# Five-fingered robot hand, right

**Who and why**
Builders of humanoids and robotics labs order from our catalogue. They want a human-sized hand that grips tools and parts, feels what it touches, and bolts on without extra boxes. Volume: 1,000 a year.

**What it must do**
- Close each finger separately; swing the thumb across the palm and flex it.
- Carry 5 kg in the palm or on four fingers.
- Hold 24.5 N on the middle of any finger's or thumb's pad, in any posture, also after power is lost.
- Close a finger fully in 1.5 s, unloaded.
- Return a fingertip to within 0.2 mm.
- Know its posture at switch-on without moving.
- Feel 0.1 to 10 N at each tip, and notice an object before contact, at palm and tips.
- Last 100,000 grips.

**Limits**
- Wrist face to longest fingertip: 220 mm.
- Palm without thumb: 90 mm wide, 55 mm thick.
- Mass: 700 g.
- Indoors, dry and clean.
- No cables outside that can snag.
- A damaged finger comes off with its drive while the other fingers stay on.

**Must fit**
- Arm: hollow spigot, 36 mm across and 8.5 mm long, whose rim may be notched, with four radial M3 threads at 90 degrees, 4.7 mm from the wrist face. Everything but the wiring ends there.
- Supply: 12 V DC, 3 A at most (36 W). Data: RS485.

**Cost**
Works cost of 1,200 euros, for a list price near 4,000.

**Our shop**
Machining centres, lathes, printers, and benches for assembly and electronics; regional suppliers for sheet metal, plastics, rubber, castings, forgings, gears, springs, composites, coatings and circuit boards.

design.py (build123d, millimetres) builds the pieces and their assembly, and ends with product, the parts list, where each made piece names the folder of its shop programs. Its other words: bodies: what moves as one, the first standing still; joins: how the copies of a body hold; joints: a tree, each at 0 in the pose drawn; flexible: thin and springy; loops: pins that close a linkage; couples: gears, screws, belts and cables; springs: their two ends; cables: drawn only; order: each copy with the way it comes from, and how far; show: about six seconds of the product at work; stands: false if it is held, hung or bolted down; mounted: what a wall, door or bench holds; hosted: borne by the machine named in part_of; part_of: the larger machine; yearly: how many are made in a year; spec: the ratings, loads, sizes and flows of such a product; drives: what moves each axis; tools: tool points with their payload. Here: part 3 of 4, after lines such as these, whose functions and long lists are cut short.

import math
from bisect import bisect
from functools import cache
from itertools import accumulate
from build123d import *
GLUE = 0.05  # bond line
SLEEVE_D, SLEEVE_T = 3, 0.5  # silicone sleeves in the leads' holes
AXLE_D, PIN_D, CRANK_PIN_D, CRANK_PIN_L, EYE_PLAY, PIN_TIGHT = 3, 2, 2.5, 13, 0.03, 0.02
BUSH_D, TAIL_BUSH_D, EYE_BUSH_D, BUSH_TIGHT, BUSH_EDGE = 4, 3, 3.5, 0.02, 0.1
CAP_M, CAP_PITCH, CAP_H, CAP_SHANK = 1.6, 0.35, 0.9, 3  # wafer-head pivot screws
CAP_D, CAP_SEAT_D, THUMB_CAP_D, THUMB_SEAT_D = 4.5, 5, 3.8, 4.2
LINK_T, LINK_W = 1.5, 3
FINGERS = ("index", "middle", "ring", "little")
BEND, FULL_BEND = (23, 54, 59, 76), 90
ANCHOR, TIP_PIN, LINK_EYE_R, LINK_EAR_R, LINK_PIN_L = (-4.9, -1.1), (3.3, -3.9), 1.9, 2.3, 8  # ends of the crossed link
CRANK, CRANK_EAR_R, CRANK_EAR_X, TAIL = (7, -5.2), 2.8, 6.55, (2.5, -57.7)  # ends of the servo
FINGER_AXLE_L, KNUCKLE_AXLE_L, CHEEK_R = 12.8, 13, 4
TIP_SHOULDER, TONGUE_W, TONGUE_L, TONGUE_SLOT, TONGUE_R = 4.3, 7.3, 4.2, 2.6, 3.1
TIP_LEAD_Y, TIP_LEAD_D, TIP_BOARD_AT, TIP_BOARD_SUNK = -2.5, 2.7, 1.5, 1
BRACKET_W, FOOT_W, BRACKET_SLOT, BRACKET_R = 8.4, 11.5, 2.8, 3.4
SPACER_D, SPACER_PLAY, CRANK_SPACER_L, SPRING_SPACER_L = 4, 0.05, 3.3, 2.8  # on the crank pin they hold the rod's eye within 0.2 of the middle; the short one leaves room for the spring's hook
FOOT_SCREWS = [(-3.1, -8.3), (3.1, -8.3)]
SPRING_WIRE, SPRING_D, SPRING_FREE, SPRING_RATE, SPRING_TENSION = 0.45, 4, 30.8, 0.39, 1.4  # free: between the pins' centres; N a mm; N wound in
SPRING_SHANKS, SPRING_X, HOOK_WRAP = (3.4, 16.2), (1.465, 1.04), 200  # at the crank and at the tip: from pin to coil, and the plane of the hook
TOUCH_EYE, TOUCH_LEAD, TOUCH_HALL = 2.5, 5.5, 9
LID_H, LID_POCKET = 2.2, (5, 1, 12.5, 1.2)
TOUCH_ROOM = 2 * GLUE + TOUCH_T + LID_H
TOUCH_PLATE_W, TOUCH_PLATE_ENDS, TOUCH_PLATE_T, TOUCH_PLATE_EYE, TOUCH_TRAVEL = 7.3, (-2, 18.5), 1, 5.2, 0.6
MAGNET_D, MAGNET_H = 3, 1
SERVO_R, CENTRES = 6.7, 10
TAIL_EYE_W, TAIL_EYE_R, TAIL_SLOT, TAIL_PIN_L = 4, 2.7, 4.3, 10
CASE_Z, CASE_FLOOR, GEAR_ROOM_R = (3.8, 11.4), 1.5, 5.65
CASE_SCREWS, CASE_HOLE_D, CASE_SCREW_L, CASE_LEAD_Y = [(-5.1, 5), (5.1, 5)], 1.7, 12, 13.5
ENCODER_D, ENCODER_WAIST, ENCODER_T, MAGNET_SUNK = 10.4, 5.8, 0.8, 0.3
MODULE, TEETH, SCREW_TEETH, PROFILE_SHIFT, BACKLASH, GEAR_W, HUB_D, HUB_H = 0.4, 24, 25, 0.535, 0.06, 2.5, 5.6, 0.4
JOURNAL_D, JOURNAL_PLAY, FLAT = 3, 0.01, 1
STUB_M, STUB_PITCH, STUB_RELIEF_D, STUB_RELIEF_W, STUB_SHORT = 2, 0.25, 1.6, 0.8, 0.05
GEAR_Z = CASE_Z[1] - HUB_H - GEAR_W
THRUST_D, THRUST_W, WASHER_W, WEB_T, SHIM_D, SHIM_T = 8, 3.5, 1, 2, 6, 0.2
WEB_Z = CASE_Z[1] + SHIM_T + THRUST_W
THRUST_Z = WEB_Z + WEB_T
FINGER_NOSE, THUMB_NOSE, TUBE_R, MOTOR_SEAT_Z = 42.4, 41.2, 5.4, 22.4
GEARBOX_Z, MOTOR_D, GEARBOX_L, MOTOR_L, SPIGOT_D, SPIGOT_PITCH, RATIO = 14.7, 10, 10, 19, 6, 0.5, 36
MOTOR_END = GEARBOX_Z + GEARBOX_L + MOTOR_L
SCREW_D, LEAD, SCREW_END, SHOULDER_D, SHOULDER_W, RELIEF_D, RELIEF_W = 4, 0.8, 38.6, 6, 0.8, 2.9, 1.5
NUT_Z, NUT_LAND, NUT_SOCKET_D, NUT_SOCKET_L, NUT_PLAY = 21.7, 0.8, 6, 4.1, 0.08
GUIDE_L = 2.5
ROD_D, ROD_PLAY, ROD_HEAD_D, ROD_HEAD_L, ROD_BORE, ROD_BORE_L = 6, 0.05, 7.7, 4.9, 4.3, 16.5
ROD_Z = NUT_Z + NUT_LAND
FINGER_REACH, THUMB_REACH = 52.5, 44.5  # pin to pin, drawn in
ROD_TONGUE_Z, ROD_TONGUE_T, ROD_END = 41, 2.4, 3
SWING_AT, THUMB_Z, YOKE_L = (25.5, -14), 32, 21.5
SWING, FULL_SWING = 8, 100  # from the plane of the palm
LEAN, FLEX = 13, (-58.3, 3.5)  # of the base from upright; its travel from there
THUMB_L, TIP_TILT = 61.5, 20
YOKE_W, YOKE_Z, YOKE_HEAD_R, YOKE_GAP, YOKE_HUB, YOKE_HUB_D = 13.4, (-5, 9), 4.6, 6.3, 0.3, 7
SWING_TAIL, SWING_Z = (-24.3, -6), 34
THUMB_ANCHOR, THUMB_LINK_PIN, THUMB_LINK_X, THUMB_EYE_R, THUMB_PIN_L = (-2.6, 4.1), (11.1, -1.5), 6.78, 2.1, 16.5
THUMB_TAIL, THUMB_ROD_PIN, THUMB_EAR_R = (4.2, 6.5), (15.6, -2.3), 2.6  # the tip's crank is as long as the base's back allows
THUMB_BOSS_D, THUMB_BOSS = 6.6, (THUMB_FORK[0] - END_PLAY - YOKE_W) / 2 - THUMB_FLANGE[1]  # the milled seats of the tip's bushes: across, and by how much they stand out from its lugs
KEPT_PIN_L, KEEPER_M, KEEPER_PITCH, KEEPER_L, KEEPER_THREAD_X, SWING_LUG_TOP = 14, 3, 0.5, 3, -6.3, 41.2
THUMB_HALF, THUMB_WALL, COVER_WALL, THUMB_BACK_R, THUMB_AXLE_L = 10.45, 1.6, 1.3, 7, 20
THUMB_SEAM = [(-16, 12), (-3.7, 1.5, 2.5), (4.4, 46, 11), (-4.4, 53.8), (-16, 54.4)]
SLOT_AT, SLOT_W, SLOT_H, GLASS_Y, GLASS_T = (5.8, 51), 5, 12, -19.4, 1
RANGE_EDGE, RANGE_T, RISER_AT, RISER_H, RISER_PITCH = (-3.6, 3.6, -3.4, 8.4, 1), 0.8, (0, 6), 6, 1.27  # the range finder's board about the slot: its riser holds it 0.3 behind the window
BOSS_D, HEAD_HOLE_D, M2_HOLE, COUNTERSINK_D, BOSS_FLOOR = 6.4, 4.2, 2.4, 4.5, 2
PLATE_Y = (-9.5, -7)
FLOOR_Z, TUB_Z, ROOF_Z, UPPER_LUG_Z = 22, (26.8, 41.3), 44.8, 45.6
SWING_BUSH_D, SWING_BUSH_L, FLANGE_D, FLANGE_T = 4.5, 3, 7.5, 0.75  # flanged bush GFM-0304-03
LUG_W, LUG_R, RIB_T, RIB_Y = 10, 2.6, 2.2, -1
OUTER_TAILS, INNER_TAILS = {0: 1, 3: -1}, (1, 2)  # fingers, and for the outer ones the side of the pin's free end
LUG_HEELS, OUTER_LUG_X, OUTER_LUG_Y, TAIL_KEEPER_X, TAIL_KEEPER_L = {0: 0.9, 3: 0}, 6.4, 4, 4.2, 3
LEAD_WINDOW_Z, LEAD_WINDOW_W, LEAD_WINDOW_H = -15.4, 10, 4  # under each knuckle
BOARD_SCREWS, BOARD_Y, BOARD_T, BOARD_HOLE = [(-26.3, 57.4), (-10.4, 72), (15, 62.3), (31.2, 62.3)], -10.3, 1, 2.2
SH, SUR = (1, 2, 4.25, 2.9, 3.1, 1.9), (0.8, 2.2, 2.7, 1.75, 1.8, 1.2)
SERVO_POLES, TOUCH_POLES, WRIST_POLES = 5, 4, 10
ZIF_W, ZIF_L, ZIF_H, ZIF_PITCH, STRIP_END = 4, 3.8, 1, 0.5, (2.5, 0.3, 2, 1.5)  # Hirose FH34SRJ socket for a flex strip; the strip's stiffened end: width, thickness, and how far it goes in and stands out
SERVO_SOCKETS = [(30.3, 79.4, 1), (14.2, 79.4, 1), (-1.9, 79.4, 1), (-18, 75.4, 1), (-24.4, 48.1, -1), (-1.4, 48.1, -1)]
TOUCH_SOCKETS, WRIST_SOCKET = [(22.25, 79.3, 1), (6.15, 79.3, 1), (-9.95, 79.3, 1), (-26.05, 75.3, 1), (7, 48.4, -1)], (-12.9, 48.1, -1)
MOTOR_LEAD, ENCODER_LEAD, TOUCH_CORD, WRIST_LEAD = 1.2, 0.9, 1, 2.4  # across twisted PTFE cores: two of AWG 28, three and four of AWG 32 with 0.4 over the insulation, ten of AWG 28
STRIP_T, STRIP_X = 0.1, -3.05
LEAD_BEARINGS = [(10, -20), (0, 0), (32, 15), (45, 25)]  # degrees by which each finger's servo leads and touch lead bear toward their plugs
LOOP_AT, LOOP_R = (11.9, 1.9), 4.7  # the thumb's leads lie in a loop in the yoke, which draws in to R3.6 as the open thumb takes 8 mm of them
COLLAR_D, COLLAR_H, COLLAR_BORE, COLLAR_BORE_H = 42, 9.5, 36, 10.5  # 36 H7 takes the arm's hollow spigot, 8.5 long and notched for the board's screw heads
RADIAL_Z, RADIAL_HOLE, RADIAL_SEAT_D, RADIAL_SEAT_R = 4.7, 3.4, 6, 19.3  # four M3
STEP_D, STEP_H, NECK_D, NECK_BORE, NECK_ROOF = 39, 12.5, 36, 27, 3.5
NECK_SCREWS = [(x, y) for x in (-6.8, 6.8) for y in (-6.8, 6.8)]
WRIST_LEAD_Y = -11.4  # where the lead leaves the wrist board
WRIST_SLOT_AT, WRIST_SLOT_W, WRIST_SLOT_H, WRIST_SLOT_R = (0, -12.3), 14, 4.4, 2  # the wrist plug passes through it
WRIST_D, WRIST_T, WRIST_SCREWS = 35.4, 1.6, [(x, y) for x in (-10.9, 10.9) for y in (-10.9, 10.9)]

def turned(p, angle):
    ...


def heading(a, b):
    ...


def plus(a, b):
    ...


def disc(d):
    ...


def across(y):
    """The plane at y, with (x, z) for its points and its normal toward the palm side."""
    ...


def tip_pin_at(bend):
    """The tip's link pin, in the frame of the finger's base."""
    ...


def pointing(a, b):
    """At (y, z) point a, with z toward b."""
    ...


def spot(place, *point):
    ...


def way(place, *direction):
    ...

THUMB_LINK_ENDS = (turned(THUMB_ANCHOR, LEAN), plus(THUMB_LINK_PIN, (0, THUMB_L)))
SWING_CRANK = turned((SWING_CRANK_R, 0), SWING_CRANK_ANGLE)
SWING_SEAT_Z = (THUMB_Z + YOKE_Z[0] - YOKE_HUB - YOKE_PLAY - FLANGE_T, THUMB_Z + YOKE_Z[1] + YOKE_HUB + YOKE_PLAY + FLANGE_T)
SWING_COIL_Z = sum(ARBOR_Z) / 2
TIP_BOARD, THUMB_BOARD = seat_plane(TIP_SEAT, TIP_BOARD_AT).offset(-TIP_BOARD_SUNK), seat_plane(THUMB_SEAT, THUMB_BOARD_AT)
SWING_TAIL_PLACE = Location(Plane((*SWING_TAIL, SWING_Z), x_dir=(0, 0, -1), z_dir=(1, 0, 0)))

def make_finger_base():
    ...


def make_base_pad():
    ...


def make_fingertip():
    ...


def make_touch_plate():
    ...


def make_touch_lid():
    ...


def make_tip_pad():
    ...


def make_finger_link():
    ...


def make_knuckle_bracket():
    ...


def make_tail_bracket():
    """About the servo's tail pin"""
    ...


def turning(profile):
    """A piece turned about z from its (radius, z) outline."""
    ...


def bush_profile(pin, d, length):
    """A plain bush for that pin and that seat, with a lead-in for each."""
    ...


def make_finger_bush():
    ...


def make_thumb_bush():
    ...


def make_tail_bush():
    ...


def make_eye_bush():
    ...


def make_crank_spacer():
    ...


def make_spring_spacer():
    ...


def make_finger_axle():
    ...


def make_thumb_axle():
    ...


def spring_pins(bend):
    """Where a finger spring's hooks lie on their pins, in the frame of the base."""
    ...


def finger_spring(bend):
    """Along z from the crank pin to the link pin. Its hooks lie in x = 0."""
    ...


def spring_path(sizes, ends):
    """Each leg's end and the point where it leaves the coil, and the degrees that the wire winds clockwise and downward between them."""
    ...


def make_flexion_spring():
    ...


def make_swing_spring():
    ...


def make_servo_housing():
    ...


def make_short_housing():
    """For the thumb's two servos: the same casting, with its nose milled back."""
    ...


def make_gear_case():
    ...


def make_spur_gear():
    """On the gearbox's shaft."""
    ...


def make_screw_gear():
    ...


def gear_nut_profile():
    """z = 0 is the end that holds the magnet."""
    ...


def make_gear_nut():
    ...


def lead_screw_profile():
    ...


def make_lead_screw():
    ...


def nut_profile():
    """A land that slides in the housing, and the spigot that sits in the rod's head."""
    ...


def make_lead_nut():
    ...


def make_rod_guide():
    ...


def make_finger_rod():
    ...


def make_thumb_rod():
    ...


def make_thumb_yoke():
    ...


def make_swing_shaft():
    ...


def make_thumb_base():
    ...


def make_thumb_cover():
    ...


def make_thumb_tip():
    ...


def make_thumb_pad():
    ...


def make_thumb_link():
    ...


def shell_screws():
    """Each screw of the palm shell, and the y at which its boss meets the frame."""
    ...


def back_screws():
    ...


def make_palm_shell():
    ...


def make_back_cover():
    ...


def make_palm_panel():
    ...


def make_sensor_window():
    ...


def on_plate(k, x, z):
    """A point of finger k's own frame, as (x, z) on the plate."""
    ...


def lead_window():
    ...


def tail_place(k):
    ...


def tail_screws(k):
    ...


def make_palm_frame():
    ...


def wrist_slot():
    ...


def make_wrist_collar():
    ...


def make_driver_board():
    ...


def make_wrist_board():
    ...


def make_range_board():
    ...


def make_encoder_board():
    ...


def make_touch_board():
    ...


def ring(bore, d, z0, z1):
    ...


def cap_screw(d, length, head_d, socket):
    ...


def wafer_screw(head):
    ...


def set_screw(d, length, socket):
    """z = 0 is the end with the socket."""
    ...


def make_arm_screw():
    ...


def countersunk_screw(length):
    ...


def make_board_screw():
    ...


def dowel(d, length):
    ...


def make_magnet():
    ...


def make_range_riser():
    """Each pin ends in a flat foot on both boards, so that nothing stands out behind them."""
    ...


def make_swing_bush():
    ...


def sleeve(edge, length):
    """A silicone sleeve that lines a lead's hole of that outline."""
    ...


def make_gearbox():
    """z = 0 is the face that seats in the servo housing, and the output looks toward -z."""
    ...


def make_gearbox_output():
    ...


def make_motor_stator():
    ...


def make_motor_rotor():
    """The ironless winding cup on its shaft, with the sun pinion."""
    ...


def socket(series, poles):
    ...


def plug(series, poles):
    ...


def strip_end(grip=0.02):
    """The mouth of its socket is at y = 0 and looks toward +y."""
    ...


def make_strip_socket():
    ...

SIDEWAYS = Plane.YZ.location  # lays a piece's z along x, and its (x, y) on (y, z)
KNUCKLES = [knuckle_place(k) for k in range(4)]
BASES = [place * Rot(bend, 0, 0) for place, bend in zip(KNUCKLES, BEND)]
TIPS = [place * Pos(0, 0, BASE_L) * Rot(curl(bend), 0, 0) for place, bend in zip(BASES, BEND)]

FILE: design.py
LINKS = [place * pointing(ANCHOR, turned(tip_pin_at(bend), bend)) for place, bend in zip(KNUCKLES, BEND)]
YOKE = Pos(*SWING_AT, THUMB_Z) * Rot(0, 0, -90 - SWING)
THUMB = YOKE * Pos(0, YOKE_L, 0) * Rot(-LEAN, 0, 0)
THUMB_TIP = THUMB * Pos(0, 0, THUMB_L) * Rot(TIP_TILT, 0, 0)
THUMB_LINK = THUMB * pointing(*THUMB_LINK_ENDS)
SWING_EYE, FLEX_EYE = spot(YOKE, *SWING_CRANK, 0)[:2], plus(THUMB_ROD_PIN, (0, THUMB_L))
SERVOS = [*(place * pointing(TAIL, turned(CRANK, bend)) for place, bend in zip(KNUCKLES, BEND)), SWING_TAIL_PLACE * Rot(-heading(SWING_TAIL, SWING_EYE), 0, 0),
          THUMB * pointing(THUMB_TAIL, FLEX_EYE) * Rot(0, 0, 180)]
OUT = [*(math.dist(TAIL, turned(CRANK, bend)) - FINGER_REACH for bend in BEND), math.dist(SWING_TAIL, SWING_EYE) - THUMB_REACH, math.dist(THUMB_TAIL, FLEX_EYE) - THUMB_REACH]
REACHES, NOSES = [FINGER_REACH] * 4 + [THUMB_REACH] * 2, [FINGER_NOSE] * 4 + [THUMB_NOSE] * 2
RODS = [place * Pos(0, 0, out) for place, out in zip(SERVOS, OUT)]
TOUCHES = [*(place * TIP_BOARD.location for place in TIPS), THUMB_TIP * THUMB_BOARD.location]
FINGER_SPRINGS = [place * Plane(crank, x_dir=Vector(0, 1, 0).cross(tip - crank), z_dir=tip - crank).location for place, (crank, tip) in zip(BASES, map(spring_pins, BEND))]
COILS = {"flexion": YOKE * Pos(0, YOKE_L, 0) * SIDEWAYS, "swing": Pos(*SWING_AT, SWING_COIL_Z)}
BOARD = across(BOARD_Y).location
SERVO_PORTS, TOUCH_PORTS, (WRIST_PORT,) = ([BOARD * Pos(x, z, BOARD_T) * Rot(0, 0, 90 - 90 * looks) for x, z, looks in sockets] for sockets in (SERVO_SOCKETS, TOUCH_SOCKETS, [WRIST_SOCKET]))
RANGE = BOARD * Pos(*SLOT_AT, BOARD_T + RISER_H)
RADIALS = [Plane((*turned((RADIAL_SEAT_R, 0), angle), RADIAL_Z), z_dir=(*turned((1, 0), angle), 0)).location for angle in range(0, 360, 90)]
WRIST = Pos(0, 0, COLLAR_BORE_H) * Rot(180, 0, 0)
KEPT_PINS = [Pos(*SWING_TAIL, SWING_Z + LUG_W / 2 - KEPT_PIN_L), THUMB * Pos(-KEPT_PIN_L / 2, *THUMB_TAIL) * SIDEWAYS]
CRANKS = [place * Pos(0, *CRANK) for place in BASES]
OUTER_PINS = [tail_place(k) * Rot(0, 0, 90 - 90 * side) * Pos(-LUG_W / 2, 0, 0) * SIDEWAYS for k, side in OUTER_TAILS.items()]
SWING_BUSHES = [Pos(*SWING_AT, SWING_SEAT_Z[0] + FLANGE_T) * Rot(180, 0, 0), Pos(*SWING_AT, SWING_SEAT_Z[1] - FLANGE_T)]


def centred(place, point, length):
    """For a pin of that length along x, through a (y, z) point."""
    return place * Pos(-length / 2, *point) * SIDEWAYS


def both_sides(place, x):
    """Two places on the x axis, each with its z outward, or inward if x is negative. The one on the +x side is the first."""
    return [place * Rot(0, 0, turn) * Pos(x, 0, 0) * SIDEWAYS for turn in ((180, 0) if x < 0 else (0, 180))]


if __name__ == "__main__":
    base, base_pad, tip, tip_pad, bracket, finger_link = make_finger_base(), make_base_pad(), make_fingertip(), make_tip_pad(), make_knuckle_bracket(), make_finger_link()
    housing, short_housing, case, gear, lead_screw = make_servo_housing(), make_short_housing(), make_gear_case(), make_spur_gear(), make_lead_screw()
    screw_gear, gear_nut, tail_bracket, crank_spacer, spring_spacer = make_screw_gear(), make_gear_nut(), make_tail_bracket(), make_crank_spacer(), make_spring_spacer()
    nut, guide, finger_rod, thumb_rod, thumb_link = make_lead_nut(), make_rod_guide(), make_finger_rod(), make_thumb_rod(), make_thumb_link()
    finger_axle, thumb_axle, finger_bush, thumb_bush, tail_bush, eye_bush = make_finger_axle(), make_thumb_axle(), make_finger_bush(), make_thumb_bush(), make_tail_bush(), make_eye_bush()
    encoder, touch, lid, touch_plate, magnet = make_encoder_board(), make_touch_board(), make_touch_lid(), make_touch_plate(), make_magnet()

    pivot_screw, thumb_screw, bracket_screw, board_screw, arm_screw = wafer_screw(CAP_D), wafer_screw(THUMB_CAP_D), countersunk_screw(8), make_board_screw(), make_arm_screw()
    gearbox, output, stator, rotor = make_gearbox(), make_gearbox_output(), make_motor_stator(), make_motor_rotor()
    screw_bush, shim, swing_bush = turning(bush_profile(JOURNAL_D - JOURNAL_PLAY, BUSH_D, WEB_T - 0.1)), ring(JOURNAL_D, SHIM_D, 0, SHIM_T), make_swing_bush()
    case_sleeve, tip_sleeve, window_sleeve = sleeve(disc(SLEEVE_D), CASE_FLOOR), sleeve(disc(TIP_LEAD_D), 2.4), sleeve(lead_window(), PLATE_Y[1] - PLATE_Y[0])
    thrust_seat, thrust_washer = ring(JOURNAL_D + 0.2, THRUST_D, 0, THRUST_W - WASHER_W), ring(JOURNAL_D, THRUST_D - 0.2, THRUST_W - WASHER_W, THRUST_W)
    knuckle_axle, link_pin, tail_pin, long_pin, crank_pin = dowel(AXLE_D, KNUCKLE_AXLE_L), dowel(PIN_D, LINK_PIN_L), dowel(PIN_D, TAIL_PIN_L), dowel(PIN_D, THUMB_PIN_L), dowel(CRANK_PIN_D, CRANK_PIN_L)
    case_screw, cover_screw, collar_screw = cap_screw(1.6, CASE_SCREW_L, 3, 1.5), cap_screw(2, 6, 3.8, 1.5), cap_screw(3, 8, 5.5, 2.5)
    kept_pin, keeper, tail_keeper, tail_screw = dowel(PIN_D, KEPT_PIN_L), set_screw(KEEPER_M, KEEPER_L, 1.5), set_screw(2, TAIL_KEEPER_L, 0.9), countersunk_screw(6)
    servo_socket, servo_plug, strip_socket, strip_plug = socket(SH, SERVO_POLES), plug(SH, SERVO_POLES), make_strip_socket(), strip_end()
    assembly = Compound(children=[
        Location() * make_palm_frame(),  # Palm frame-1
        Location() * make_wrist_collar(),  # Wrist collar-1
        Location() * make_palm_shell(),  # Palm shell-1
        Location() * make_palm_panel(),  # Palm panel-1
        Location() * make_back_cover(),  # Back cover-1
        across(GLASS_Y).location * Pos(*SLOT_AT) * make_sensor_window(),  # Sensor window-1
        BOARD * make_driver_board(),  # Driver board-1
        WRIST * make_wrist_board(),  # Wrist board-1
        RANGE * make_range_board(),  # Range board-1
        RANGE * Pos(*RISER_AT, -RISER_H) * make_range_riser(),  # Range riser-1
        *[place * servo_socket for place in SERVO_PORTS],  # Servo socket
        *[place * servo_plug for place in SERVO_PORTS],  # Servo plug
        *[place * strip_socket for place in TOUCH_PORTS[:4]],  # Strip socket
        *[place * strip_plug for place in TOUCH_PORTS[:4]],  # Strip plug
        TOUCH_PORTS[4] * socket(SUR, TOUCH_POLES),  # Touch socket-1
        TOUCH_PORTS[4] * plug(SUR, TOUCH_POLES),  # Touch plug-1
        WRIST_PORT * socket(SH, WRIST_POLES),  # Wrist socket-1
        WRIST_PORT * plug(SH, WRIST_POLES),  # Wrist plug-1
        *[place * arm_screw for place in RADIALS],  # Arm screw
        *[BOARD * Pos(*at, BOARD_T) * board_screw for at in BOARD_SCREWS],  # Board screw
        *[WRIST * Pos(*at, WRIST_T) * cover_screw for at in WRIST_SCREWS],  # Wrist board screw
        *[Pos(*at, FLOOR_Z - NECK_ROOF) * Rot(180, 0, 0) * collar_screw for at in NECK_SCREWS],  # Collar screw
        *[across(y - BOSS_FLOOR).location * Pos(*at) * cover_screw for at, y in shell_screws()],  # Shell screw
        *[across(y + BOSS_FLOOR).location * Pos(*at) * Rot(180, 0, 0) * cover_screw for at, y in back_screws()],  # Cover screw
        *[place * bracket for place in KNUCKLES],  # Knuckle bracket
        *[across(PLATE_Y[0]).location * Pos(*on_plate(k, *at)) * bracket_screw for k in range(4) for at in FOOT_SCREWS],  # Bracket screw
        *[tail_place(k) * tail_bracket for k in INNER_TAILS],  # Tail bracket
        *[across(PLATE_Y[0]).location * Pos(*at) * tail_screw for k in INNER_TAILS for at in tail_screws(k)],  # Tail screw
        *[place * base for place in BASES],  # Finger base
        *[place * base_pad for place in BASES],  # Base pad
        *[place * tip for place in TIPS],  # Fingertip
        *[place * tip_pad for place in TIPS],  # Tip pad
        *[centred(place, (0, 0), LINK_T) * finger_link for place in LINKS],  # Finger link
        *[centred(place, ANCHOR, LINK_PIN_L) * link_pin for place in KNUCKLES],  # Link pin
        *[centred(place, TIP_PIN, LINK_PIN_L) * link_pin for place in TIPS],  # Link pin
        *[side * finger_bush for place in KNUCKLES for side in both_sides(place, -BRACKET_W / 2)],  # Finger bush
        *[side * finger_bush for place in TIPS for side in both_sides(place, -TONGUE_W / 2)],  # Finger bush
        *[centred(place, (0, 0), KNUCKLE_AXLE_L) * knuckle_axle for place in BASES],  # Knuckle axle
        *[place * SIDEWAYS * finger_axle for place in TIPS],  # Finger axle
        *[side * pivot_screw for place in TIPS for side in both_sides(place, FINGER_AXLE_L / 2)],  # Pivot screw
        YOKE * make_thumb_yoke(),  # Thumb yoke-1
        Pos(*SWING_AT) * make_swing_shaft(),  # Swing shaft-1
        *[place * swing_bush for place in SWING_BUSHES],  # Swing bush
        THUMB * make_thumb_base(),  # Thumb base-1
        THUMB * make_thumb_cover(),  # Thumb cover-1
        THUMB_TIP * make_thumb_tip(),  # Thumb tip-1
        THUMB_TIP * make_thumb_pad(),  # Thumb pad-1
        *[THUMB_LINK * Pos(x, 0, 0) * SIDEWAYS * thumb_link for x in (THUMB_LINK_X, -THUMB_LINK_X - LINK_T)],  # Thumb link
        *[centred(THUMB, end, THUMB_PIN_L) * long_pin for end in THUMB_LINK_ENDS],  # Thumb link pin
        *[side * thumb_bush for place, boss in ((THUMB, 0), (THUMB_TIP, THUMB_BOSS)) for side in both_sides(place, -YOKE_W / 2 - boss)],  # Thumb bush
        *[place * SIDEWAYS * thumb_axle for place in (THUMB, THUMB_TIP)],  # Thumb axle
        *[side * thumb_screw for place in (THUMB, THUMB_TIP) for side in both_sides(place, THUMB_AXLE_L / 2)],  # Thumb screw
        FINGER_SPRINGS[0] * finger_spring(BEND[0]),  # Index spring-1
        FINGER_SPRINGS[1] * finger_spring(BEND[1]),  # Middle spring-1
        FINGER_SPRINGS[2] * finger_spring(BEND[2]),  # Ring spring-1
        FINGER_SPRINGS[3] * finger_spring(BEND[3]),  # Little spring-1
        COILS["flexion"] * make_flexion_spring(),  # Flexion spring-1
        COILS["swing"] * make_swing_spring(),  # Swing spring-1
        *[place * Pos(0, 0, GLUE) * touch for place in TOUCHES],  # Touch board
        *[place * Pos(0, 0, TOUCH_ROOM - LID_H) * lid for place in TOUCHES],  # Touch lid
        *[place * Pos(0, 0, TOUCH_ROOM + TOUCH_TRAVEL) * touch_plate for place in TOUCHES],  # Touch plate
        *[place * Pos(0, TOUCH_HALL, TOUCH_ROOM + TOUCH_TRAVEL) * magnet for place in TOUCHES],  # Touch magnet
        *[place * housing for place in SERVOS[:4]],  # Servo housing
        *[place * short_housing for place in SERVOS[4:]],  # Short housing
        *[place * case for place in SERVOS],  # Gear case
        *[place * Pos(*at, CASE_Z[0]) * Rot(180, 0, 0) * case_screw for place in SERVOS for at in CASE_SCREWS],  # Case screw
        *[place * Pos(0, 0, CASE_Z[0] + CASE_FLOOR) * encoder for place in SERVOS],  # Encoder board
        *[place * Pos(0, y, GEAR_Z - MAGNET_H + sunk) * magnet for y, sunk in ((0, 0), (CENTRES, MAGNET_SUNK)) for place in SERVOS],  # Encoder magnet
        *[place * Pos(0, CENTRES, GEARBOX_Z) * gearbox for place in SERVOS],  # Gearbox
        *[place * Pos(0, CENTRES, GEARBOX_Z) * output for place in SERVOS],  # Gearbox output
        *[place * Pos(0, CENTRES, GEARBOX_Z + GEARBOX_L) * stator for place in SERVOS],  # Motor stator
        *[place * Pos(0, CENTRES, GEARBOX_Z + GEARBOX_L) * rotor for place in SERVOS],  # Motor rotor
        *[place * Pos(0, CENTRES, GEAR_Z) * gear for place in SERVOS],  # Spur gear
        *[place * Pos(0, 0, GEAR_Z) * Rot(0, 0, 180) * screw_gear for place in SERVOS],  # Screw gear
        *[place * Pos(0, 0, GEAR_Z - MAGNET_H) * gear_nut for place in SERVOS],  # Gear nut
        *[place * Pos(0, 0, WEB_Z + 0.05) * screw_bush for place in SERVOS],  # Screw bush
        *[place * Pos(0, 0, THRUST_Z) * thrust_seat for place in SERVOS],  # Thrust bearing seat
        *[place * Pos(0, 0, THRUST_Z) * thrust_washer for place in SERVOS],  # Thrust bearing washer
        *[place * Pos(0, 0, WEB_Z) * Rot(180, 0, 0) * thrust_seat for place in SERVOS],  # Thrust bearing seat
        *[place * Pos(0, 0, WEB_Z) * Rot(180, 0, 0) * thrust_washer for place in SERVOS],  # Thrust bearing washer
        *[place * Pos(0, 0, CASE_Z[1]) * shim for place in SERVOS],  # Screw shim
        *[place * lead_screw for place in SERVOS],  # Lead screw
        *[place * Pos(0, 0, nose - GUIDE_L) * guide for place, nose in zip(SERVOS, NOSES)],  # Rod guide
        *[place * Pos(0, 0, NUT_Z) * nut for place in RODS],  # Lead nut
        *[place * Pos(0, 0, ROD_Z) * finger_rod for place in RODS[:4]],  # Finger rod
        *[place * Pos(0, 0, ROD_Z) * thumb_rod for place in RODS[4:]],  # Thumb rod
        *[centred(place, (0, FINGER_REACH), ROD_TONGUE_T) * eye_bush for place in RODS[:4]],  # Eye bush
        *[side * eye_bush for place in RODS[4:] for side in both_sides(place * Pos(0, 0, THUMB_REACH), -ROD_TONGUE_T)],  # Eye bush
        *[centred(place, (0, reach), CRANK_PIN_L) * crank_pin for place, reach in zip(RODS, REACHES)],  # Crank pin
        *[centred(place, (0, 0), TAIL_EYE_W) * tail_bush for place in SERVOS],  # Tail bush
        *[place * Pos(-ROD_TONGUE_T / 2 - SPACER_PLAY - CRANK_SPACER_L, 0, 0) * SIDEWAYS * crank_spacer for place in CRANKS],  # Crank spacer
        *[place * Pos(SPRING_X[0] + SPRING_WIRE / 2 + SPACER_PLAY, 0, 0) * SIDEWAYS * spring_spacer for place in CRANKS],  # Spring spacer
        *[centred(tail_place(k), (0, 0), TAIL_PIN_L) * tail_pin for k in INNER_TAILS],  # Tail pin
        *[place * kept_pin for place in OUTER_PINS],  # Outer tail pin
        *[tail_place(k) * Pos(side * TAIL_KEEPER_X, PIN_D / 2 + TAIL_KEEPER_L, 0) * Rot(-90, 0, 0) * tail_keeper for k, side in OUTER_TAILS.items()],  # Tail keeper
        *[place * kept_pin for place in KEPT_PINS],  # Thumb tail pin
        *[place * Pos(0, 0, -KEEPER_L) * Rot(180, 0, 0) * keeper for place in KEPT_PINS],  # Keeper
        *[place * Pos(0, CASE_LEAD_Y, CASE_Z[0]) * case_sleeve for place in SERVOS],  # Case sleeve
        *[place * Pos(0, TIP_LEAD_Y, TIP_SHOULDER + 0.25) * tip_sleeve for place in TIPS],  # Tip sleeve
        TOUCHES[4] * Pos(0, TOUCH_LEAD, -CASE_FLOOR - GLUE) * case_sleeve,  # Thumb sleeve-1
        *[across(PLATE_Y[1]).location * Pos(*on_plate(k, 0, LEAD_WINDOW_Z)) * window_sleeve for k in range(4)],  # Window sleeve
        Pos(*WRIST_SLOT_AT, FLOOR_Z - NECK_ROOF) * sleeve(wrist_slot(), NECK_ROOF),  # Collar sleeve-1
    ])

# ---------------------------------------------------------------- the product

DRIVES = (*FINGERS, "swing", "flex")  # the six servos, in the order of their copies
BASE_SWUNG, BASE_ASIDE = -4, [None, (1.2, 0.6), (1.7, 2), (3, 4)]  # degrees about the tip's pivot as a finger's base slides on; its (y, z) while the knuckle's link pin goes in
GEAR_MOTOR = ("coreless DC motor 10 x 19, 12 V, 7 ohm, 0.08 mH, 4 mNm/A, 28000 rpm, 0.4 A continuous, with 36:1 planetary gearbox, "
              "hardened steel gears, 80 mNm continuous and 200 mNm for short runs")
THRUST_BEARING = "thrust ball bearing 3 x 8 x 3.5, grooved, full complement of ten 1.588 balls, 1 kN static"  # the races of an F3-8M, which has six balls in a cage


def copies(name, *numbers):
    return [f"{name}-{n}" for n in numbers]


def servo_bodies(n):
    name = DRIVES[n - 1]
    return {f"{name} servo": [housing_copy(n), *(f"{piece}-{n}" for piece in ("Gear case", "Tail bush", "Encoder board", "Gearbox", "Motor stator", "Screw bush", "Rod guide", "Case sleeve")),
                              *copies("Thrust bearing seat", n, n + 6), *copies("Case screw", 2 * n - 1, 2 * n)],
            f"{name} rod": [f"Lead nut-{n}", rod_copy(n), *eye_bushes(n)],
            f"{name} screw": [*(f"{piece}-{n}" for piece in ("Lead screw", "Screw gear", "Gear nut", "Encoder magnet", "Screw shim")), *copies("Thrust bearing washer", n, n + 6)],
            f"{name} output": [f"Gearbox output-{n}", f"Spur gear-{n}", f"Encoder magnet-{n + 6}"],
            f"{name} rotor": [f"Motor rotor-{n}"]}


def housing_copy(n):
    return f"Servo housing-{n}" if n < 5 else f"Short housing-{n - 4}"


def rod_copy(n):
    return f"Finger rod-{n}" if n < 5 else f"Thumb rod-{n - 4}"


def eye_bushes(n):
    return copies("Eye bush", n) if n < 5 else copies("Eye bush", 2 * n - 5, 2 * n - 4)


def finger_bodies(n):
    name = FINGERS[n - 1]
    return {f"{name} base": [*(f"{piece}-{n}" for piece in ("Finger base", "Base pad", "Crank pin", "Crank spacer", "Spring spacer", "Knuckle axle", "Finger axle")), f"{name.title()} spring-1", *copies("Pivot screw", 2 * n - 1, 2 * n)],
            f"{name} tip": [*(f"{piece}-{n}" for piece in ("Fingertip", "Tip pad", "Touch board", "Touch lid", "Touch plate", "Touch magnet", "Tip sleeve")), f"Link pin-{n + 4}", *copies("Finger bush", 2 * n + 7, 2 * n + 8)],
            f"{name} link": [f"Finger link-{n}"]}


def servo_joins(n):
    return [[f"Screw bush-{n}", housing_copy(n), "press"], [f"Tail bush-{n}", f"Gear case-{n}", "press"], *([c, rod_copy(n), "press"] for c in eye_bushes(n)),
            [f"Spur gear-{n}", f"Gearbox output-{n}", "glue"], [f"Encoder magnet-{n + 6}", f"Spur gear-{n}", "glue"], [f"Case sleeve-{n}", f"Gear case-{n}", "glue"],
            [f"Rod guide-{n}", housing_copy(n), "glue"], [f"Lead nut-{n}", rod_copy(n), "glue"], [f"Encoder magnet-{n}", f"Gear nut-{n}", "glue"], [f"Encoder board-{n}", f"Gear case-{n}", "glue"]]


def touch_joins(n, tip, pad):
    return [[pad, tip, "glue"], [f"Touch board-{n}", tip, "glue"], [f"Touch lid-{n}", f"Touch board-{n}", "glue"], [f"Touch plate-{n}", pad, "glue"], [f"Touch magnet-{n}", f"Touch plate-{n}", "glue"]]


def finger_joins(n):
    bracket, base, tip, pad = (f"{piece}-{n}" for piece in ("Knuckle bracket", "Finger base", "Fingertip", "Tip pad"))
    return [*([c, bracket, "press"] for c in (f"Link pin-{n}", *copies("Finger bush", 2 * n - 1, 2 * n))), *([c, tip, "press"] for c in (f"Link pin-{n + 4}", *copies("Finger bush", 2 * n + 7, 2 * n + 8))),
            *([f"{pin}-{n}", base, "press"] for pin in ("Crank pin", "Knuckle axle", "Finger axle")), [f"Base pad-{n}", base, "glue"], *touch_joins(n, tip, pad),
            [f"Tip sleeve-{n}", tip, "glue"], [f"Window sleeve-{n}", "Palm frame-1", "glue"]]


def pivot(place, point=(0, 0)):
    return {"at": spot(place, 0, *point), "axis": way(place, 1, 0, 0)}


def hinge(name, on, moves, where, **more):
    return {"name": name, "type": "hinge", "on": on, "moves": moves, **where, **more}


def finger_joints(k):
    name = FINGERS[k]
    return [hinge(f"{name} knuckle", "palm", f"{name} base", pivot(KNUCKLES[k]), range=[-BEND[k], FULL_BEND - BEND[k]]),
            hinge(f"{name} tip joint", f"{name} base", f"{name} tip", pivot(TIPS[k])), hinge(f"{name} link", "palm", f"{name} link", pivot(LINKS[k]))]


def servo_joints(k):
    name, place = DRIVES[k], SERVOS[k]
    case = f"{name} servo"
    screw_axis, motor_axis = ({"at": spot(place, 0, y, CASE_Z[1]), "axis": way(place, 0, 0, 1)} for y in (0, CENTRES))
    return [hinge(f"{name} tail", "thumb base" if name == "flex" else "palm", case, pivot(place)),
            {"name": f"{name} stroke", "type": "slide", "on": case, "moves": f"{name} rod", **screw_axis, "range": [round(-OUT[k], 2), round(NOSES[k] - GUIDE_L - ROD_Z - ROD_HEAD_L - OUT[k], 2)]},
            hinge(f"{name} screw", case, f"{name} screw", screw_axis), hinge(f"{name} output", case, f"{name} output", motor_axis), hinge(f"{name} rotor", case, f"{name} rotor", motor_axis)]


def servo_couples(n):
    name = DRIVES[n - 1]
    return [{"follows": f"{name} screw", "drive": f"{name} stroke", "ratio": -360 / LEAD, "between": [f"Lead screw-{n}", f"Lead nut-{n}"]},
            {"follows": f"{name} output", "drive": f"{name} screw", "ratio": -SCREW_TEETH / TEETH, "between": [f"Spur gear-{n}", f"Screw gear-{n}"]},
            {"follows": f"{name} rotor", "drive": f"{name} output", "ratio": RATIO, "between": [f"Motor rotor-{n}", f"Gearbox output-{n}"], "unit": True}]


def put(names, place=Location(), *direction, travel=20):
    """An assembly step; the direction it comes from is given in the frame of place."""
    step = {"put": [names] if isinstance(names, str) else names}
    return step | {"from": way(place, *direction), "travel": travel} if direction else step


def led(name, place, *moves):
    return {"put": [name], "path": [way(place, *move) for move in moves]}


def group(name, *steps):
    return {"group": name, "steps": list(steps)}


def from_both_sides(name, first, place):
    return [put(f"{name}-{first}", place, 1, 0, 0), put(f"{name}-{first + 1}", place, -1, 0, 0)]


def servo_steps(n):
    name, at = DRIVES[n - 1], SERVOS[n - 1]
    front, rear = (at, 0, 0, 1), (at, 0, 0, -1)
    eye = [put(c, at, side, 0, 0) for c, side in zip(eye_bushes(n), (1, -1))]
    return [group(f"{name} rod", put(f"Lead nut-{n}"), put(rod_copy(n), *front), *eye),
            group(f"{name} case", put(f"Gear case-{n}"), put(f"Tail bush-{n}", at, 1, 0, 0), put(f"Case sleeve-{n}", *rear), put(f"Encoder board-{n}", *front)),
            group(f"{name} servo", put(housing_copy(n)), put(f"Screw bush-{n}", *rear), put([f"Thrust bearing seat-{n}", f"Thrust bearing washer-{n}"], *front, travel=35),
                  put(f"Lead screw-{n}", *front, travel=40), put([f"Thrust bearing seat-{n + 6}", f"Thrust bearing washer-{n + 6}"], *rear), put(f"Screw shim-{n}", *rear), put(f"Screw gear-{n}", *rear),
                  put(f"Gear nut-{n}", *rear), put(f"Encoder magnet-{n}", *rear), put(f"@{name} rod", *front, travel=30), put(f"Rod guide-{n}", *front, travel=35),
                  put([f"{piece}-{n}" for piece in ("Gearbox", "Gearbox output", "Motor stator", "Motor rotor")], *front, travel=65), put(f"Spur gear-{n}", *rear), put(f"Encoder magnet-{n + 6}", *rear),
                  put(f"@{name} case", *rear), put(copies("Case screw", 2 * n - 1, 2 * n), *rear))]


def pad_group(n, name, pad):
    return group(f"{name} pad", put(pad), *(put(f"Touch {part}-{n}", TOUCHES[n - 1], 0, 0, -1) for part in ("plate", "magnet")))


def touch_steps(n, name):
    return [put(part, TOUCHES[n - 1], 0, 0, 1) for part in (f"Touch board-{n}", f"Touch lid-{n}", f"@{name} pad")]


def finger_steps(k):
    n, name, knuckle, base, tip = k + 1, FINGERS[k], KNUCKLES[k], BASES[k], TIPS[k]
    swung = {"turn": pivot(tip) | {"angle": BASE_SWUNG}}
    aside = {"aside": {f"Finger base-{n}": way(base, 0, *BASE_ASIDE[k])}} if k else {}
    linkage = [put(f"@{name} tip"), put(f"Finger link-{n}", LINKS[k], 0, 0, -1), put(f"{name.title()} spring-1", FINGER_SPRINGS[k], 0, 0, -1), put(f"Link pin-{n + 4}", tip, 1, 0, 0),
               put(f"Finger base-{n}", base * Rot(BASE_SWUNG, 0, 0), 0, 0, -1, travel=50) | swung, put(f"@{name} bracket", base, 0, 0, -1), put(f"Link pin-{n}", base, 1, 0, 0) | aside]
    tail = [put(f"Tail bracket-{k}", knuckle, 0, 0, -1), put(f"Tail pin-{k}", knuckle, 1, 0, 0)] if k in INNER_TAILS else []
    return [pad_group(n, name, f"Tip pad-{n}"),
            group(f"{name} bracket", put(f"Knuckle bracket-{n}"), *from_both_sides("Finger bush", 2 * n - 1, knuckle)),
            group(f"{name} tip", put(f"Fingertip-{n}"), *from_both_sides("Finger bush", 2 * n + 7, tip), put(f"Tip sleeve-{n}", tip, 0, 0, -1), *touch_steps(n, name)),
            group(name, *linkage, put(f"Finger axle-{n}", tip, 1, 0, 0), *from_both_sides("Pivot screw", 2 * n - 1, tip), put(f"Knuckle axle-{n}", base, 1, 0, 0),
                  put(f"@{name} servo", SERVOS[k], 0, 0, -1), put([f"Crank spacer-{n}", f"Spring spacer-{n}"], base, 0, 1, 0), put(f"Crank pin-{n}", base, 1, 0, 0), put(f"Base pad-{n}", base, 0, -1, 0), *tail)]


def finger_onto_frame(k):
    n, knuckle = k + 1, KNUCKLES[k]
    if k in INNER_TAILS:
        tail = [put(copies("Tail screw", 2 * k - 1, 2 * k), WORLD, 0, -1, 0, travel=10)]
    else:
        m = list(OUTER_TAILS).index(k) + 1
        tail = [put(f"Outer tail pin-{m}", knuckle, OUTER_TAILS[k], 0, 0), put(f"Tail keeper-{m}", knuckle, 0, 1, 0)]
    return [led(f"@{FINGERS[k]}", knuckle, (0, 1.3, 0), (0, 0, 4), (0, 22, 0), (0, 0, 80)), *tail, put(copies("Bracket screw", 2 * n - 1, 2 * n), WORLD, 0, -1, 0, travel=12)]


def thumb_steps():
    return [pad_group(5, "thumb", "Thumb pad-1"),
            group("yoke", put("Thumb yoke-1"), put("Flexion spring-1", YOKE, 0, 1, 0), *from_both_sides("Thumb bush", 1, THUMB), put("Thumb link pin-1", THUMB, 1, 0, 0)),
            group("thumb", put("Thumb tip-1"), *from_both_sides("Thumb bush", 3, THUMB), put("Thumb link pin-2", THUMB, 1, 0, 0), put("Thumb sleeve-1", TOUCHES[4], 0, 0, 1), *touch_steps(5, "thumb"),
                  put("@flex servo", SERVOS[5], 0, 0, -1), put("Crank pin-6", THUMB, 1, 0, 0), put("Thumb link-1", THUMB, 1, 0, 0), put("@yoke", THUMB, -1, 0, 0), put("Thumb link-2", THUMB, -1, 0, 0),
                  put("Thumb base-1", THUMB, 0, *turned((1, 0), -25), travel=45), put(copies("Thumb axle", 1, 2), THUMB, 1, 0, 0, travel=25),
                  *from_both_sides("Thumb screw", 1, THUMB), *from_both_sides("Thumb screw", 3, THUMB), put("Thumb tail pin-2", THUMB, -1, 0, 0), put("Keeper-2", THUMB, -1, 0, 0),
                  put("Thumb cover-1", THUMB, 0, *turned((1, 0), heading(THUMB_SEAM[1], THUMB_SEAM[0])), travel=30), put("@swing servo", SERVOS[4], 0, 0, -1), put("Crank pin-5", WORLD, 0, 0, 1))]


def pose(bends, swing, flex, seconds):
    return {"move": {**{f"{name} knuckle": bend - posed for name, bend, posed in zip(FINGERS, bends, BEND)}, "thumb swing": swing - SWING, "thumb flexion": flex}, "seconds": seconds}


def lead(d, colour, *runs):
    """A cable through runs of (body, place, points in that place); at each point it follows the circle through its neighbours."""
    bodies, points = zip(*((body, Vector(spot(place, *p))) for body, place, *along in runs for p in along))
    chords = [b - a for a, b in zip(points, points[1:])]
    ways = [(a * b.dot(b) + b * a.dot(a)).normalized() for a, b in zip(chords, chords[1:])]
    ends = [c.normalized() * (2 * c.normalized().dot(w)) - w for c, w in ((chords[0], ways[0]), (chords[-1], ways[-1]))]
    return {"d": d, "finish": f"{colour} plastic", "through": [[body, tuple(p), [round(v, 3) for v in w]] for body, p, w in zip(bodies, points, [ends[0], *ways, ends[1]])]}


def plugged(port, series, pole=0):
    """A lead's last run, into a plug, so many poles beside its middle."""
    pitch, _, _, height, _, outside = series
    return "palm", port, (pole * pitch, outside + 0.8, height / 2), (pole * pitch, outside, height / 2)


def out_of_case(k):
    """An encoder's lead, from the holes in its board and out through the sleeve behind them."""
    return f"{DRIVES[k]} servo", SERVOS[k], (0, CASE_LEAD_Y, CASE_Z[0] + CASE_FLOOR), (0, CASE_LEAD_Y, CASE_Z[0])


def finger_leads(k):
    name, knuckle, case = FINGERS[k], KNUCKLES[k], (f"{FINGERS[k]} servo", SERVOS[k])

    def window(x, z, bearing):
        """Through the plate and round to the board; bearing: degrees from straight down toward the thumb."""
        return "palm", knuckle, *((x + u, y, z + v) for y, along in ((-6, 0), (-9.4, 1.4), (-10.8, 4.8)) for u, v in [turned((0, -along), bearing)])

    servo_bearing, touch_bearing = LEAD_BEARINGS[k]
    return [lead(MOTOR_LEAD, "black", (*case, (3.6, CENTRES + 1, MOTOR_END + 0.65), (4.3, 4, MOTOR_END + 0.55), (4.5, -4, MOTOR_END - 0.3)), window(3.6, -14.9, servo_bearing), plugged(SERVO_PORTS[k], SH, 1.5)),
            lead(ENCODER_LEAD, "grey", out_of_case(k), (*case, (0.8, 13.7, 1.4), (2.8, 14.2, 0.5), (4.8, 14.6, 1.5), (5.6, 14.8, 3.8), (5.6, 14.8, 13), (5.6, 14.4, 22), (5.7, 10.5, 32), (5.3, 6.8, 39), (4.6, 4, 42.4), (3.8, 0, 43.1), (3.2, -5, 42.7)),
                 window(2.4, -15.6, servo_bearing), plugged(SERVO_PORTS[k], SH, -1)),
            lead(STRIP_T, "#c9cacc", (f"{name} tip", TOUCHES[k], (0, TOUCH_LEAD, 0), (0, 2.5, -0.2), (0, -2.5, -0.2)),
                 (f"{name} tip", TIPS[k], (0, 0.4, 15.5), (0, -2.1, 9.5), (0, TIP_LEAD_Y, 7), (0, TIP_LEAD_Y, TIP_SHOULDER + 0.5), (0, TIP_LEAD_Y, TIP_SHOULDER)),
                 (f"{name} base", BASES[k], (-0.3, -1.1, 28.5), (-0.7, -0.9, 27), (STRIP_X, 0.2, 21), (STRIP_X, 1.6, 13), (STRIP_X, 3.7, 2), (STRIP_X, 3.85, 1)),
                 ("palm", knuckle, (STRIP_X, 3.85, 0), (STRIP_X, 3.7, -1), (STRIP_X, 2.5, -2.8), (STRIP_X, 1.05, -5), (STRIP_X, 0.95, -8), (STRIP_X, 0.85, -10.8), (STRIP_X, -1.4, -13.3)),
                 window(STRIP_X, -15, touch_bearing), ("palm", TOUCH_PORTS[k], *((0, STRIP_END[3] + along, ZIF_H / 2) for along in (0.8, 0))))]


def swing_leads():
    case = "swing servo", SERVOS[4]
    return [lead(MOTOR_LEAD, "black", (*case, (1.5, CENTRES, MOTOR_END + 0.65), (-1.5, CENTRES + 2.2, MOTOR_END + 1.2), (-4.4, CENTRES + 4.4, MOTOR_END - 0.3), (-5.4, CENTRES + 5.3, MOTOR_END - 4.6), (-5.4, CENTRES + 5.4, 28), (-5.7, CENTRES + 5.1, 14.5)),
                 ("palm", WORLD, (-12.4, 7.4, 40.4), (-15, 2.4, 41.5), (-15.4, -3, 41.6), (-15.7, -8.2, 41.6), (-17.2, -11.6, 41.5), (-21.4, -12.8, 41.3), (-24.7, -12.8, 42.5)), plugged(SERVO_PORTS[4], SH, 1.5)),
            lead(ENCODER_LEAD, "grey", out_of_case(4), (*case, (-1, CASE_LEAD_Y, 1.5), (-3.8, CASE_LEAD_Y - 0.2, 0.5), (-6.7, CASE_LEAD_Y - 1, 2.4), (-8.2, CENTRES - 1.6, 5.8)),
                 ("palm", WORLD, (-16.9, -4, 42.7), (-17, -8.8, 42.6), (-17.9, -11.3, 42.4), (-20.3, -12.6, 42.4), (-22.5, -12.8, 43.3)), plugged(SERVO_PORTS[4], SH, -1))]

def thumb_leads():
    case = "flex servo", SERVOS[5]

    def through_yoke(x0, x1, z):
        """A turn and a quarter in the yoke's hollow, from x0 to x1, then through the fork at z and in front of the shaft."""
        loop = [(x0 + (x1 - x0) * k / 10, *plus(LOOP_AT, turned((LOOP_R, 0), -45 * k))) for k in range(11)]
        return [("thumb yoke", YOKE, (1.1 * x0, 16.9, 6.3), *loop, (0.7 * x1 + 0.8, 8.2, -1.2), (0.2 * x1 + 2.1, 4.2, 0.8 + z / 4)), ("palm", WORLD, (17, -17, THUMB_Z + z))]

    def down_the_servo(side):
        return *case, (6.4 * side, 13.2, 34), (6.5 * side, 13.4, 26), (6.7 * side, 13.2, 18), (6.8 * side, 13, 9), (6.7 * side, 13, 4), (5.1 * side, 12.6, 0.4)

    return [lead(MOTOR_LEAD, "black", (*case, (1, CENTRES + 1, MOTOR_END + 0.65), (-2.3, CENTRES + 1.9, MOTOR_END + 1.2), (-5.4, CENTRES + 2.8, MOTOR_END - 0.4), (-6.5, 13.1, 39.4)), down_the_servo(-1), *through_yoke(3, 1.7, 0.6),
                 ("palm", WORLD, (8, -17.3, 32.8), (0.4, -16.7, 35.8), (-2.6, -13.8, 41.4)), plugged(SERVO_PORTS[5], SH, 1.5)),
            lead(ENCODER_LEAD, "black", out_of_case(5), (*case, (-0.2, CASE_LEAD_Y - 0.5, 1.6)), *through_yoke(0.7, -0.4, 2), ("palm", WORLD, (9, -17.3, 34.2), (2.4, -16.5, 36.8), (-0.1, -13.8, 41.6)), plugged(SERVO_PORTS[5], SH, -1)),
            lead(TOUCH_CORD, "black", ("thumb tip", THUMB_TIP, (0, 4.3, 18.3), (0, 6.5, 17.6), (0, 8, 14.4), (0, 6.9, 8), (0, 4.8, 2.5)), ("thumb base", THUMB, (-0.3, 3, 60.3), (-1.8, 1.5, 56.8), (-4.6, -0.8, 53.2), (-6.2, -2.6, 48)),
                 down_the_servo(1), *through_yoke(-3.2, -2, 3.4), ("palm", WORLD, (11.8, -16.8, 36.2), (8.3, -15.3, 39), (7.1, -12.9, 43.4)), plugged(TOUCH_PORTS[4], SUR))]


def wrist_lead():
    return lead(WRIST_LEAD, "black", ("palm", WORLD, (0, WRIST_LEAD_Y, COLLAR_BORE_H), (0, -11.9, 16), (-0.7, -12.6, 22), (-3, -15, 27.8), (-7, -16.2, 33), (-11.3, -14.4, 39)), plugged(WRIST_PORT, SH))


def leg_to_leg(name, coil, body, drop=0):
    """A torsion spring between that body and the yoke."""
    (upper, _), (lower, _) = spring_path(*coil)[0]
    return {"copy": f"{name.title()} spring-1", "from": [body, spot(COILS[name], *upper)], "to": ["thumb yoke", spot(COILS[name], lower.X, lower.Y, lower.Z - drop)]}


def made(name, material, finish, **more):
    return name, {"folder": name.lower().replace(" ", "_"), "material": material, "finish": finish, **more}


def hard_pin(d, length):
    return {"bought": f"hardened and ground dowel pin {d} m6 x {length}, 60 HRC", "material": "bearing steel 100Cr6", "finish": "steel", "grams": round(d * d * length * 0.00616, 2)}


def tubing(d):
    return {"bought": f"silicone grommet sleeve {d - 2 * SLEEVE_T:g} x {d}, cut to length", "material": "silicone", "finish": "black rubber", "grams": 0.02}


def thread(male, d, pitch, start, end):
    return {"male": male, "d": d, "pitch": pitch, "from": start, "to": end}


WORLD = Location()
THUMB_LINKS = ("near thumb link", "far thumb link")
SOCKET_COPIES = [*copies("Servo socket", 1, 2, 3, 4, 5, 6), *copies("Strip socket", 1, 2, 3, 4), "Touch socket-1", "Wrist socket-1"]
BLACK, SILVER, ANODISED = "#1b1b1c paint", "#c9cacc paint", "black anodised"
CAST, STEEL, HARD, STRIP = "aluminium A380", "stainless steel 303", "stainless steel 420", "stainless spring steel 301"
product = {
    "name": "Dexterous robot hand, right",
    "yearly": 1000,
    "pieces": dict([
        made("Palm frame", CAST, BLACK), made("Wrist collar", "aluminium 6061-T6", BLACK), made("Palm shell", CAST, BLACK), made("Palm panel", "PC-ABS", "#1b1b1c plastic"),
        made("Back cover", CAST, SILVER, inside=BLACK), made("Sensor window", "acrylic", "#0c0c0e plastic"),  # the window's black acrylic and the touch lids' PC are grades that pass infrared
        made("Knuckle bracket", "aluminium 6061-T6", ANODISED), made("Finger base", CAST, SILVER), made("Base pad", "PC-ABS", "#1b1b1c plastic"), made("Fingertip", CAST, SILVER),
        made("Tip pad", "silicone", "black rubber"), made("Finger link", STRIP, "stainless steel"), made("Finger axle", HARD, "stainless steel"),
        made("Thumb yoke", "aluminium 6061-T6", ANODISED), made("Thumb base", CAST, SILVER), made("Thumb cover", "PC-ABS", SILVER), made("Thumb tip", CAST, SILVER),
        made("Thumb pad", "silicone", "black rubber"), made("Thumb link", STRIP, "stainless steel"), made("Thumb axle", HARD, "stainless steel"), made("Swing shaft", HARD, "blackened steel"),
        *(made(f"{name} bush", "phosphor bronze", "bronze") for name in ("Finger", "Thumb", "Tail", "Eye")), made("Touch lid", "PC", "#0c0c0e plastic"),
        made("Servo housing", CAST, BLACK), made("Short housing", CAST, BLACK), made("Gear case", CAST, BLACK), made("Spur gear", HARD, "steel"),
        made("Lead screw", HARD, "stainless steel", threads=[thread(True, SCREW_D, LEAD, [0, 0, SCREW_END], [0, 0, THRUST_Z + THRUST_W + SHOULDER_W + RELIEF_W]),
                                                             thread(True, STUB_M, STUB_PITCH, [0, 0, GEAR_Z + STUB_SHORT], [0, 0, lead_screw_profile()[3][1]])]),
        made("Lead nut", "phosphor bronze", "bronze", threads=[thread(False, SCREW_D, LEAD, [0, 0, 0], [0, 0, nut_profile()[-1][1]])]),
        made("Rod guide", "phosphor bronze", "bronze"), made("Finger rod", STEEL, "stainless steel"), made("Thumb rod", STEEL, "stainless steel"),
        *(made(f"{name.title()} spring", "spring steel", "blackened steel") for name in COILS),
        made("Driver board", "FR4", "black"), made("Wrist board", "FR4", "green"), made("Encoder board", "FR4", "green"), made("Touch board", "FR4", "green"), made("Range board", "FR4", "black"),
        made("Screw gear", HARD, "steel"), made("Gear nut", STEEL, "stainless steel", threads=[thread(False, STUB_M, STUB_PITCH, [0, 0, gear_nut_profile()[2][1]], [0, 0, MAGNET_H])]),
        made("Tail bracket", "aluminium 6061-T6", ANODISED), made("Touch plate", "aluminium 6061-T6", ANODISED), *(made(f"{name} spacer", "phosphor bronze", "bronze") for name in ("Crank", "Spring"))]) | {
        "Gearbox": {"bought": GEAR_MOTOR, "finish": "steel", "grams": 3, "threads": [thread(True, SPIGOT_D, SPIGOT_PITCH, [0, 0, 0], [0, 0, CASE_Z[1] + 0.3 - GEARBOX_Z])]},
        "Gearbox output": {"bought": GEAR_MOTOR, "finish": "steel", "grams": 2},
        "Motor stator": {"bought": GEAR_MOTOR, "finish": "steel", "grams": 6},
        "Motor rotor": {"bought": GEAR_MOTOR, "finish": "copper", "grams": 1},
        **{f"{name.title()} spring": {"bought": f"extension spring {SPRING_WIRE} x {SPRING_D} with centre hooks, one extended, {SPRING_FREE} free, {SPRING_RATE} N/mm, {SPRING_TENSION} N initial tension, fitted {math.dist(CRANK, tip_pin_at(bend)):.1f}",
                                      "material": "spring steel", "finish": "blackened steel", "grams": 0.4, "flexible": True} for name, bend in zip(FINGERS, BEND)},
        "Screw bush": {"bought": "oil-filled sintered bronze bush 3 x 4 x 1.9", "finish": "bronze", "grams": 0.1}, "Screw shim": {"bought": "shim washer DIN 988 3 x 6 x 0.2", "finish": "steel", "grams": 0.03},
        "Thrust bearing seat": {"bought": THRUST_BEARING, "finish": "steel", "grams": 0.6}, "Thrust bearing washer": {"bought": THRUST_BEARING, "finish": "steel", "grams": 0.3},
        "Swing bush": {"bought": "flanged plain bush iglidur GFM-0304-03", "finish": "#3c3c3c plastic", "grams": 0.1},
        **{name: {"bought": f"wafer-head socket screw M1.6x3, head {head}, with locking patch", "finish": finish, "grams": round(0.007 * head ** 2, 2), "threads": [thread(True, CAP_M, CAP_PITCH, [0, 0, 0], [0, 0, -CAP_SHANK])]}
           for name, head, finish in (("Pivot screw", CAP_D, "stainless steel"), ("Thumb screw", THUMB_CAP_D, "blackened steel"))},
        "Servo socket": {"bought": "JST SH socket SM05B-SRSS-TB, 1 A a pole", "finish": "#e6dfc8 plastic", "grams": 0.1}, "Servo plug": {"bought": "JST SH plug SHR-05V-S", "finish": "white plastic", "grams": 0.1},
        "Touch socket": {"bought": "JST SUR socket SM04B-SURS-TF, 0.5 A a pole", "finish": "#e6dfc8 plastic", "grams": 0.05}, "Touch plug": {"bought": "JST SUR plug 04SUR-32S", "finish": "white plastic", "grams": 0.05},
        "Strip socket": {"bought": "Hirose FH34SRJ-4S-0.5SH locking socket for a flex strip, 0.5 A a pole", "finish": "#e6dfc8 plastic", "grams": 0.03},
        "Strip plug": {"bought": "stiffened, gold-plated end of the flex strip, 4 poles, pitch 0.5, 0.3 thick", "finish": "#b9772e plastic", "grams": 0.01},
        "Wrist socket": {"bought": "JST SH socket SM10B-SRSS-TB, 1 A a pole", "finish": "#e6dfc8 plastic", "grams": 0.2}, "Wrist plug": {"bought": "JST SH plug SHR-10V-S", "finish": "white plastic", "grams": 0.1},
        "Range riser": {"bought": "board stacking header 2 x 2, pitch 1.27, 6 high, surface-mount at both ends", "finish": "black plastic", "grams": 0.1},
        "Encoder magnet": {"bought": "MAGNET 3x1"},  # magnetised across its diameter, which this name can't say
        "Touch magnet": {"bought": "MAGNET 3x1"},
        "Link pin": hard_pin(PIN_D, LINK_PIN_L), "Tail pin": hard_pin(PIN_D, TAIL_PIN_L), "Thumb link pin": hard_pin(PIN_D, THUMB_PIN_L), "Crank pin": hard_pin(CRANK_PIN_D, CRANK_PIN_L),
        "Knuckle axle": hard_pin(AXLE_D, KNUCKLE_AXLE_L), "Thumb tail pin": hard_pin(PIN_D, KEPT_PIN_L), "Outer tail pin": hard_pin(PIN_D, KEPT_PIN_L),
        "Case sleeve": tubing(SLEEVE_D), "Thumb sleeve": tubing(SLEEVE_D), "Tip sleeve": tubing(TIP_LEAD_D), "Window sleeve": tubing(8), "Collar sleeve": tubing(11),
        "Keeper": {"bought": f"flat-point socket set screw M{KEEPER_M}x{KEEPER_L} with locking patch", "finish": "blackened steel", "grams": 0.1, "threads": [thread(True, KEEPER_M, KEEPER_PITCH, [0, 0, 0], [0, 0, -KEEPER_L])]},
        "Tail keeper": {"bought": f"flat-point socket set screw M2x{TAIL_KEEPER_L} with locking patch", "finish": "blackened steel", "grams": 0.05, "threads": [thread(True, 2, 0.4, [0, 0, 0], [0, 0, -TAIL_KEEPER_L])]},
        "Arm screw": {"bought": "ISO7380 M3x5", "finish": "blackened steel", "hosted": True},
        "Case screw": {"bought": "ISO4762 M1.6x12"}, "Collar screw": {"bought": "ISO4762 M3x8"}, "Board screw": {"bought": "ISO7045 M2x4"},
        **{name: {"bought": "ISO4762 M2x6", "finish": "blackened steel"} for name in ("Shell screw", "Cover screw", "Wrist board screw")},
        "Bracket screw": {"bought": "ISO10642 M2x8", "finish": "blackened steel"}, "Tail screw": {"bought": "ISO10642 M2x6", "finish": "blackened steel"}},
    "bodies": {
        "palm": ["Palm frame-1"], **{name: body for n in range(1, 5) for name, body in finger_bodies(n).items()},
        "thumb yoke": ["Thumb yoke-1", "Swing shaft-1", "Swing spring-1", "Flexion spring-1", "Crank pin-5", "Thumb link pin-1", *copies("Thumb bush", 1, 2)],
        "thumb base": ["Thumb base-1", "Thumb cover-1", "Thumb tail pin-2", "Keeper-2", *copies("Thumb axle", 1, 2), *copies("Thumb screw", 1, 2, 3, 4)],
        "thumb tip": ["Thumb tip-1", "Thumb pad-1", "Touch board-5", "Touch lid-5", "Touch plate-5", "Touch magnet-5", "Thumb sleeve-1", "Crank pin-6", "Thumb link pin-2", *copies("Thumb bush", 3, 4)],
        **{bar: [f"Thumb link-{n}"] for n, bar in enumerate(THUMB_LINKS, 1)}, **{name: body for n in range(1, 7) for name, body in servo_bodies(n).items()}},
    # Glue is retaining compound for motor gear, nut and guide; peelable silicone for pads, touch boards and lids, thumb cover and sleeves, so that they come off for service; primed silicone adhesive for the plates in the pads, both silicones neutral-curing (alkoxy); and epoxy elsewhere.
    # A bead of silicone grips each encoder and touch lead in the sleeve next to its board, so that no pull reaches the solder, and holds each flex strip on its bracket's back.
    # The gearboxes' spigots, the gear nuts (0.15 N m) and all screws without a patch go in with threadlocker. Pins and axles are pressed to depth by a shouldered punch, and bushes are sized with a ball after pressing.
    # Lead screws, thrust bearings, gears, rod guides, bushes and link eyes are packed with PTFE grease for their life of 100,000 cycles.
    "joins": [
        *(join for n in range(1, 5) for join in finger_joins(n)), *(join for n in range(1, 7) for join in servo_joins(n)),
        *([f"Tail pin-{k}", f"Tail bracket-{k}", "press"] for k in INNER_TAILS), *([c, "Palm frame-1", "press"] for c in copies("Swing bush", 1, 2)), *([c, "Thumb base-1", "press"] for c in copies("Thumb axle", 1, 2)),
        *([c, "Thumb yoke-1", "press"] for c in ("Swing shaft-1", "Crank pin-5", "Thumb link pin-1", *copies("Thumb bush", 1, 2))),
        *([c, "Thumb tip-1", "press"] for c in ("Crank pin-6", "Thumb link pin-2", *copies("Thumb bush", 3, 4))),
        ["Thumb cover-1", "Thumb base-1", "glue"], *touch_joins(5, "Thumb tip-1", "Thumb pad-1"),
        ["Palm panel-1", "Palm shell-1", "glue"], ["Sensor window-1", "Palm shell-1", "glue"], ["Thumb sleeve-1", "Thumb tip-1", "glue"], ["Collar sleeve-1", "Wrist collar-1", "glue"],
        *([c, "Driver board-1", "solder"] for c in (*SOCKET_COPIES, "Range riser-1")), ["Range board-1", "Range riser-1", "solder"], *([c.replace("socket", "plug"), c, "press"] for c in SOCKET_COPIES)],
    "joints": [
        *(joint for k in range(4) for joint in finger_joints(k)),
        hinge("thumb swing", "palm", "thumb yoke", {"at": spot(YOKE, 0, 0, 0), "axis": [0, 0, -1]}, range=[-SWING, FULL_SWING - SWING]),
        hinge("thumb flexion", "thumb yoke", "thumb base", pivot(THUMB), range=list(FLEX)),
        hinge("thumb tip joint", "thumb base", "thumb tip", pivot(THUMB_TIP)), *(hinge(bar, "thumb yoke", bar, pivot(THUMB_LINK)) for bar in THUMB_LINKS),
        *(joint for k in range(6) for joint in servo_joints(k))],
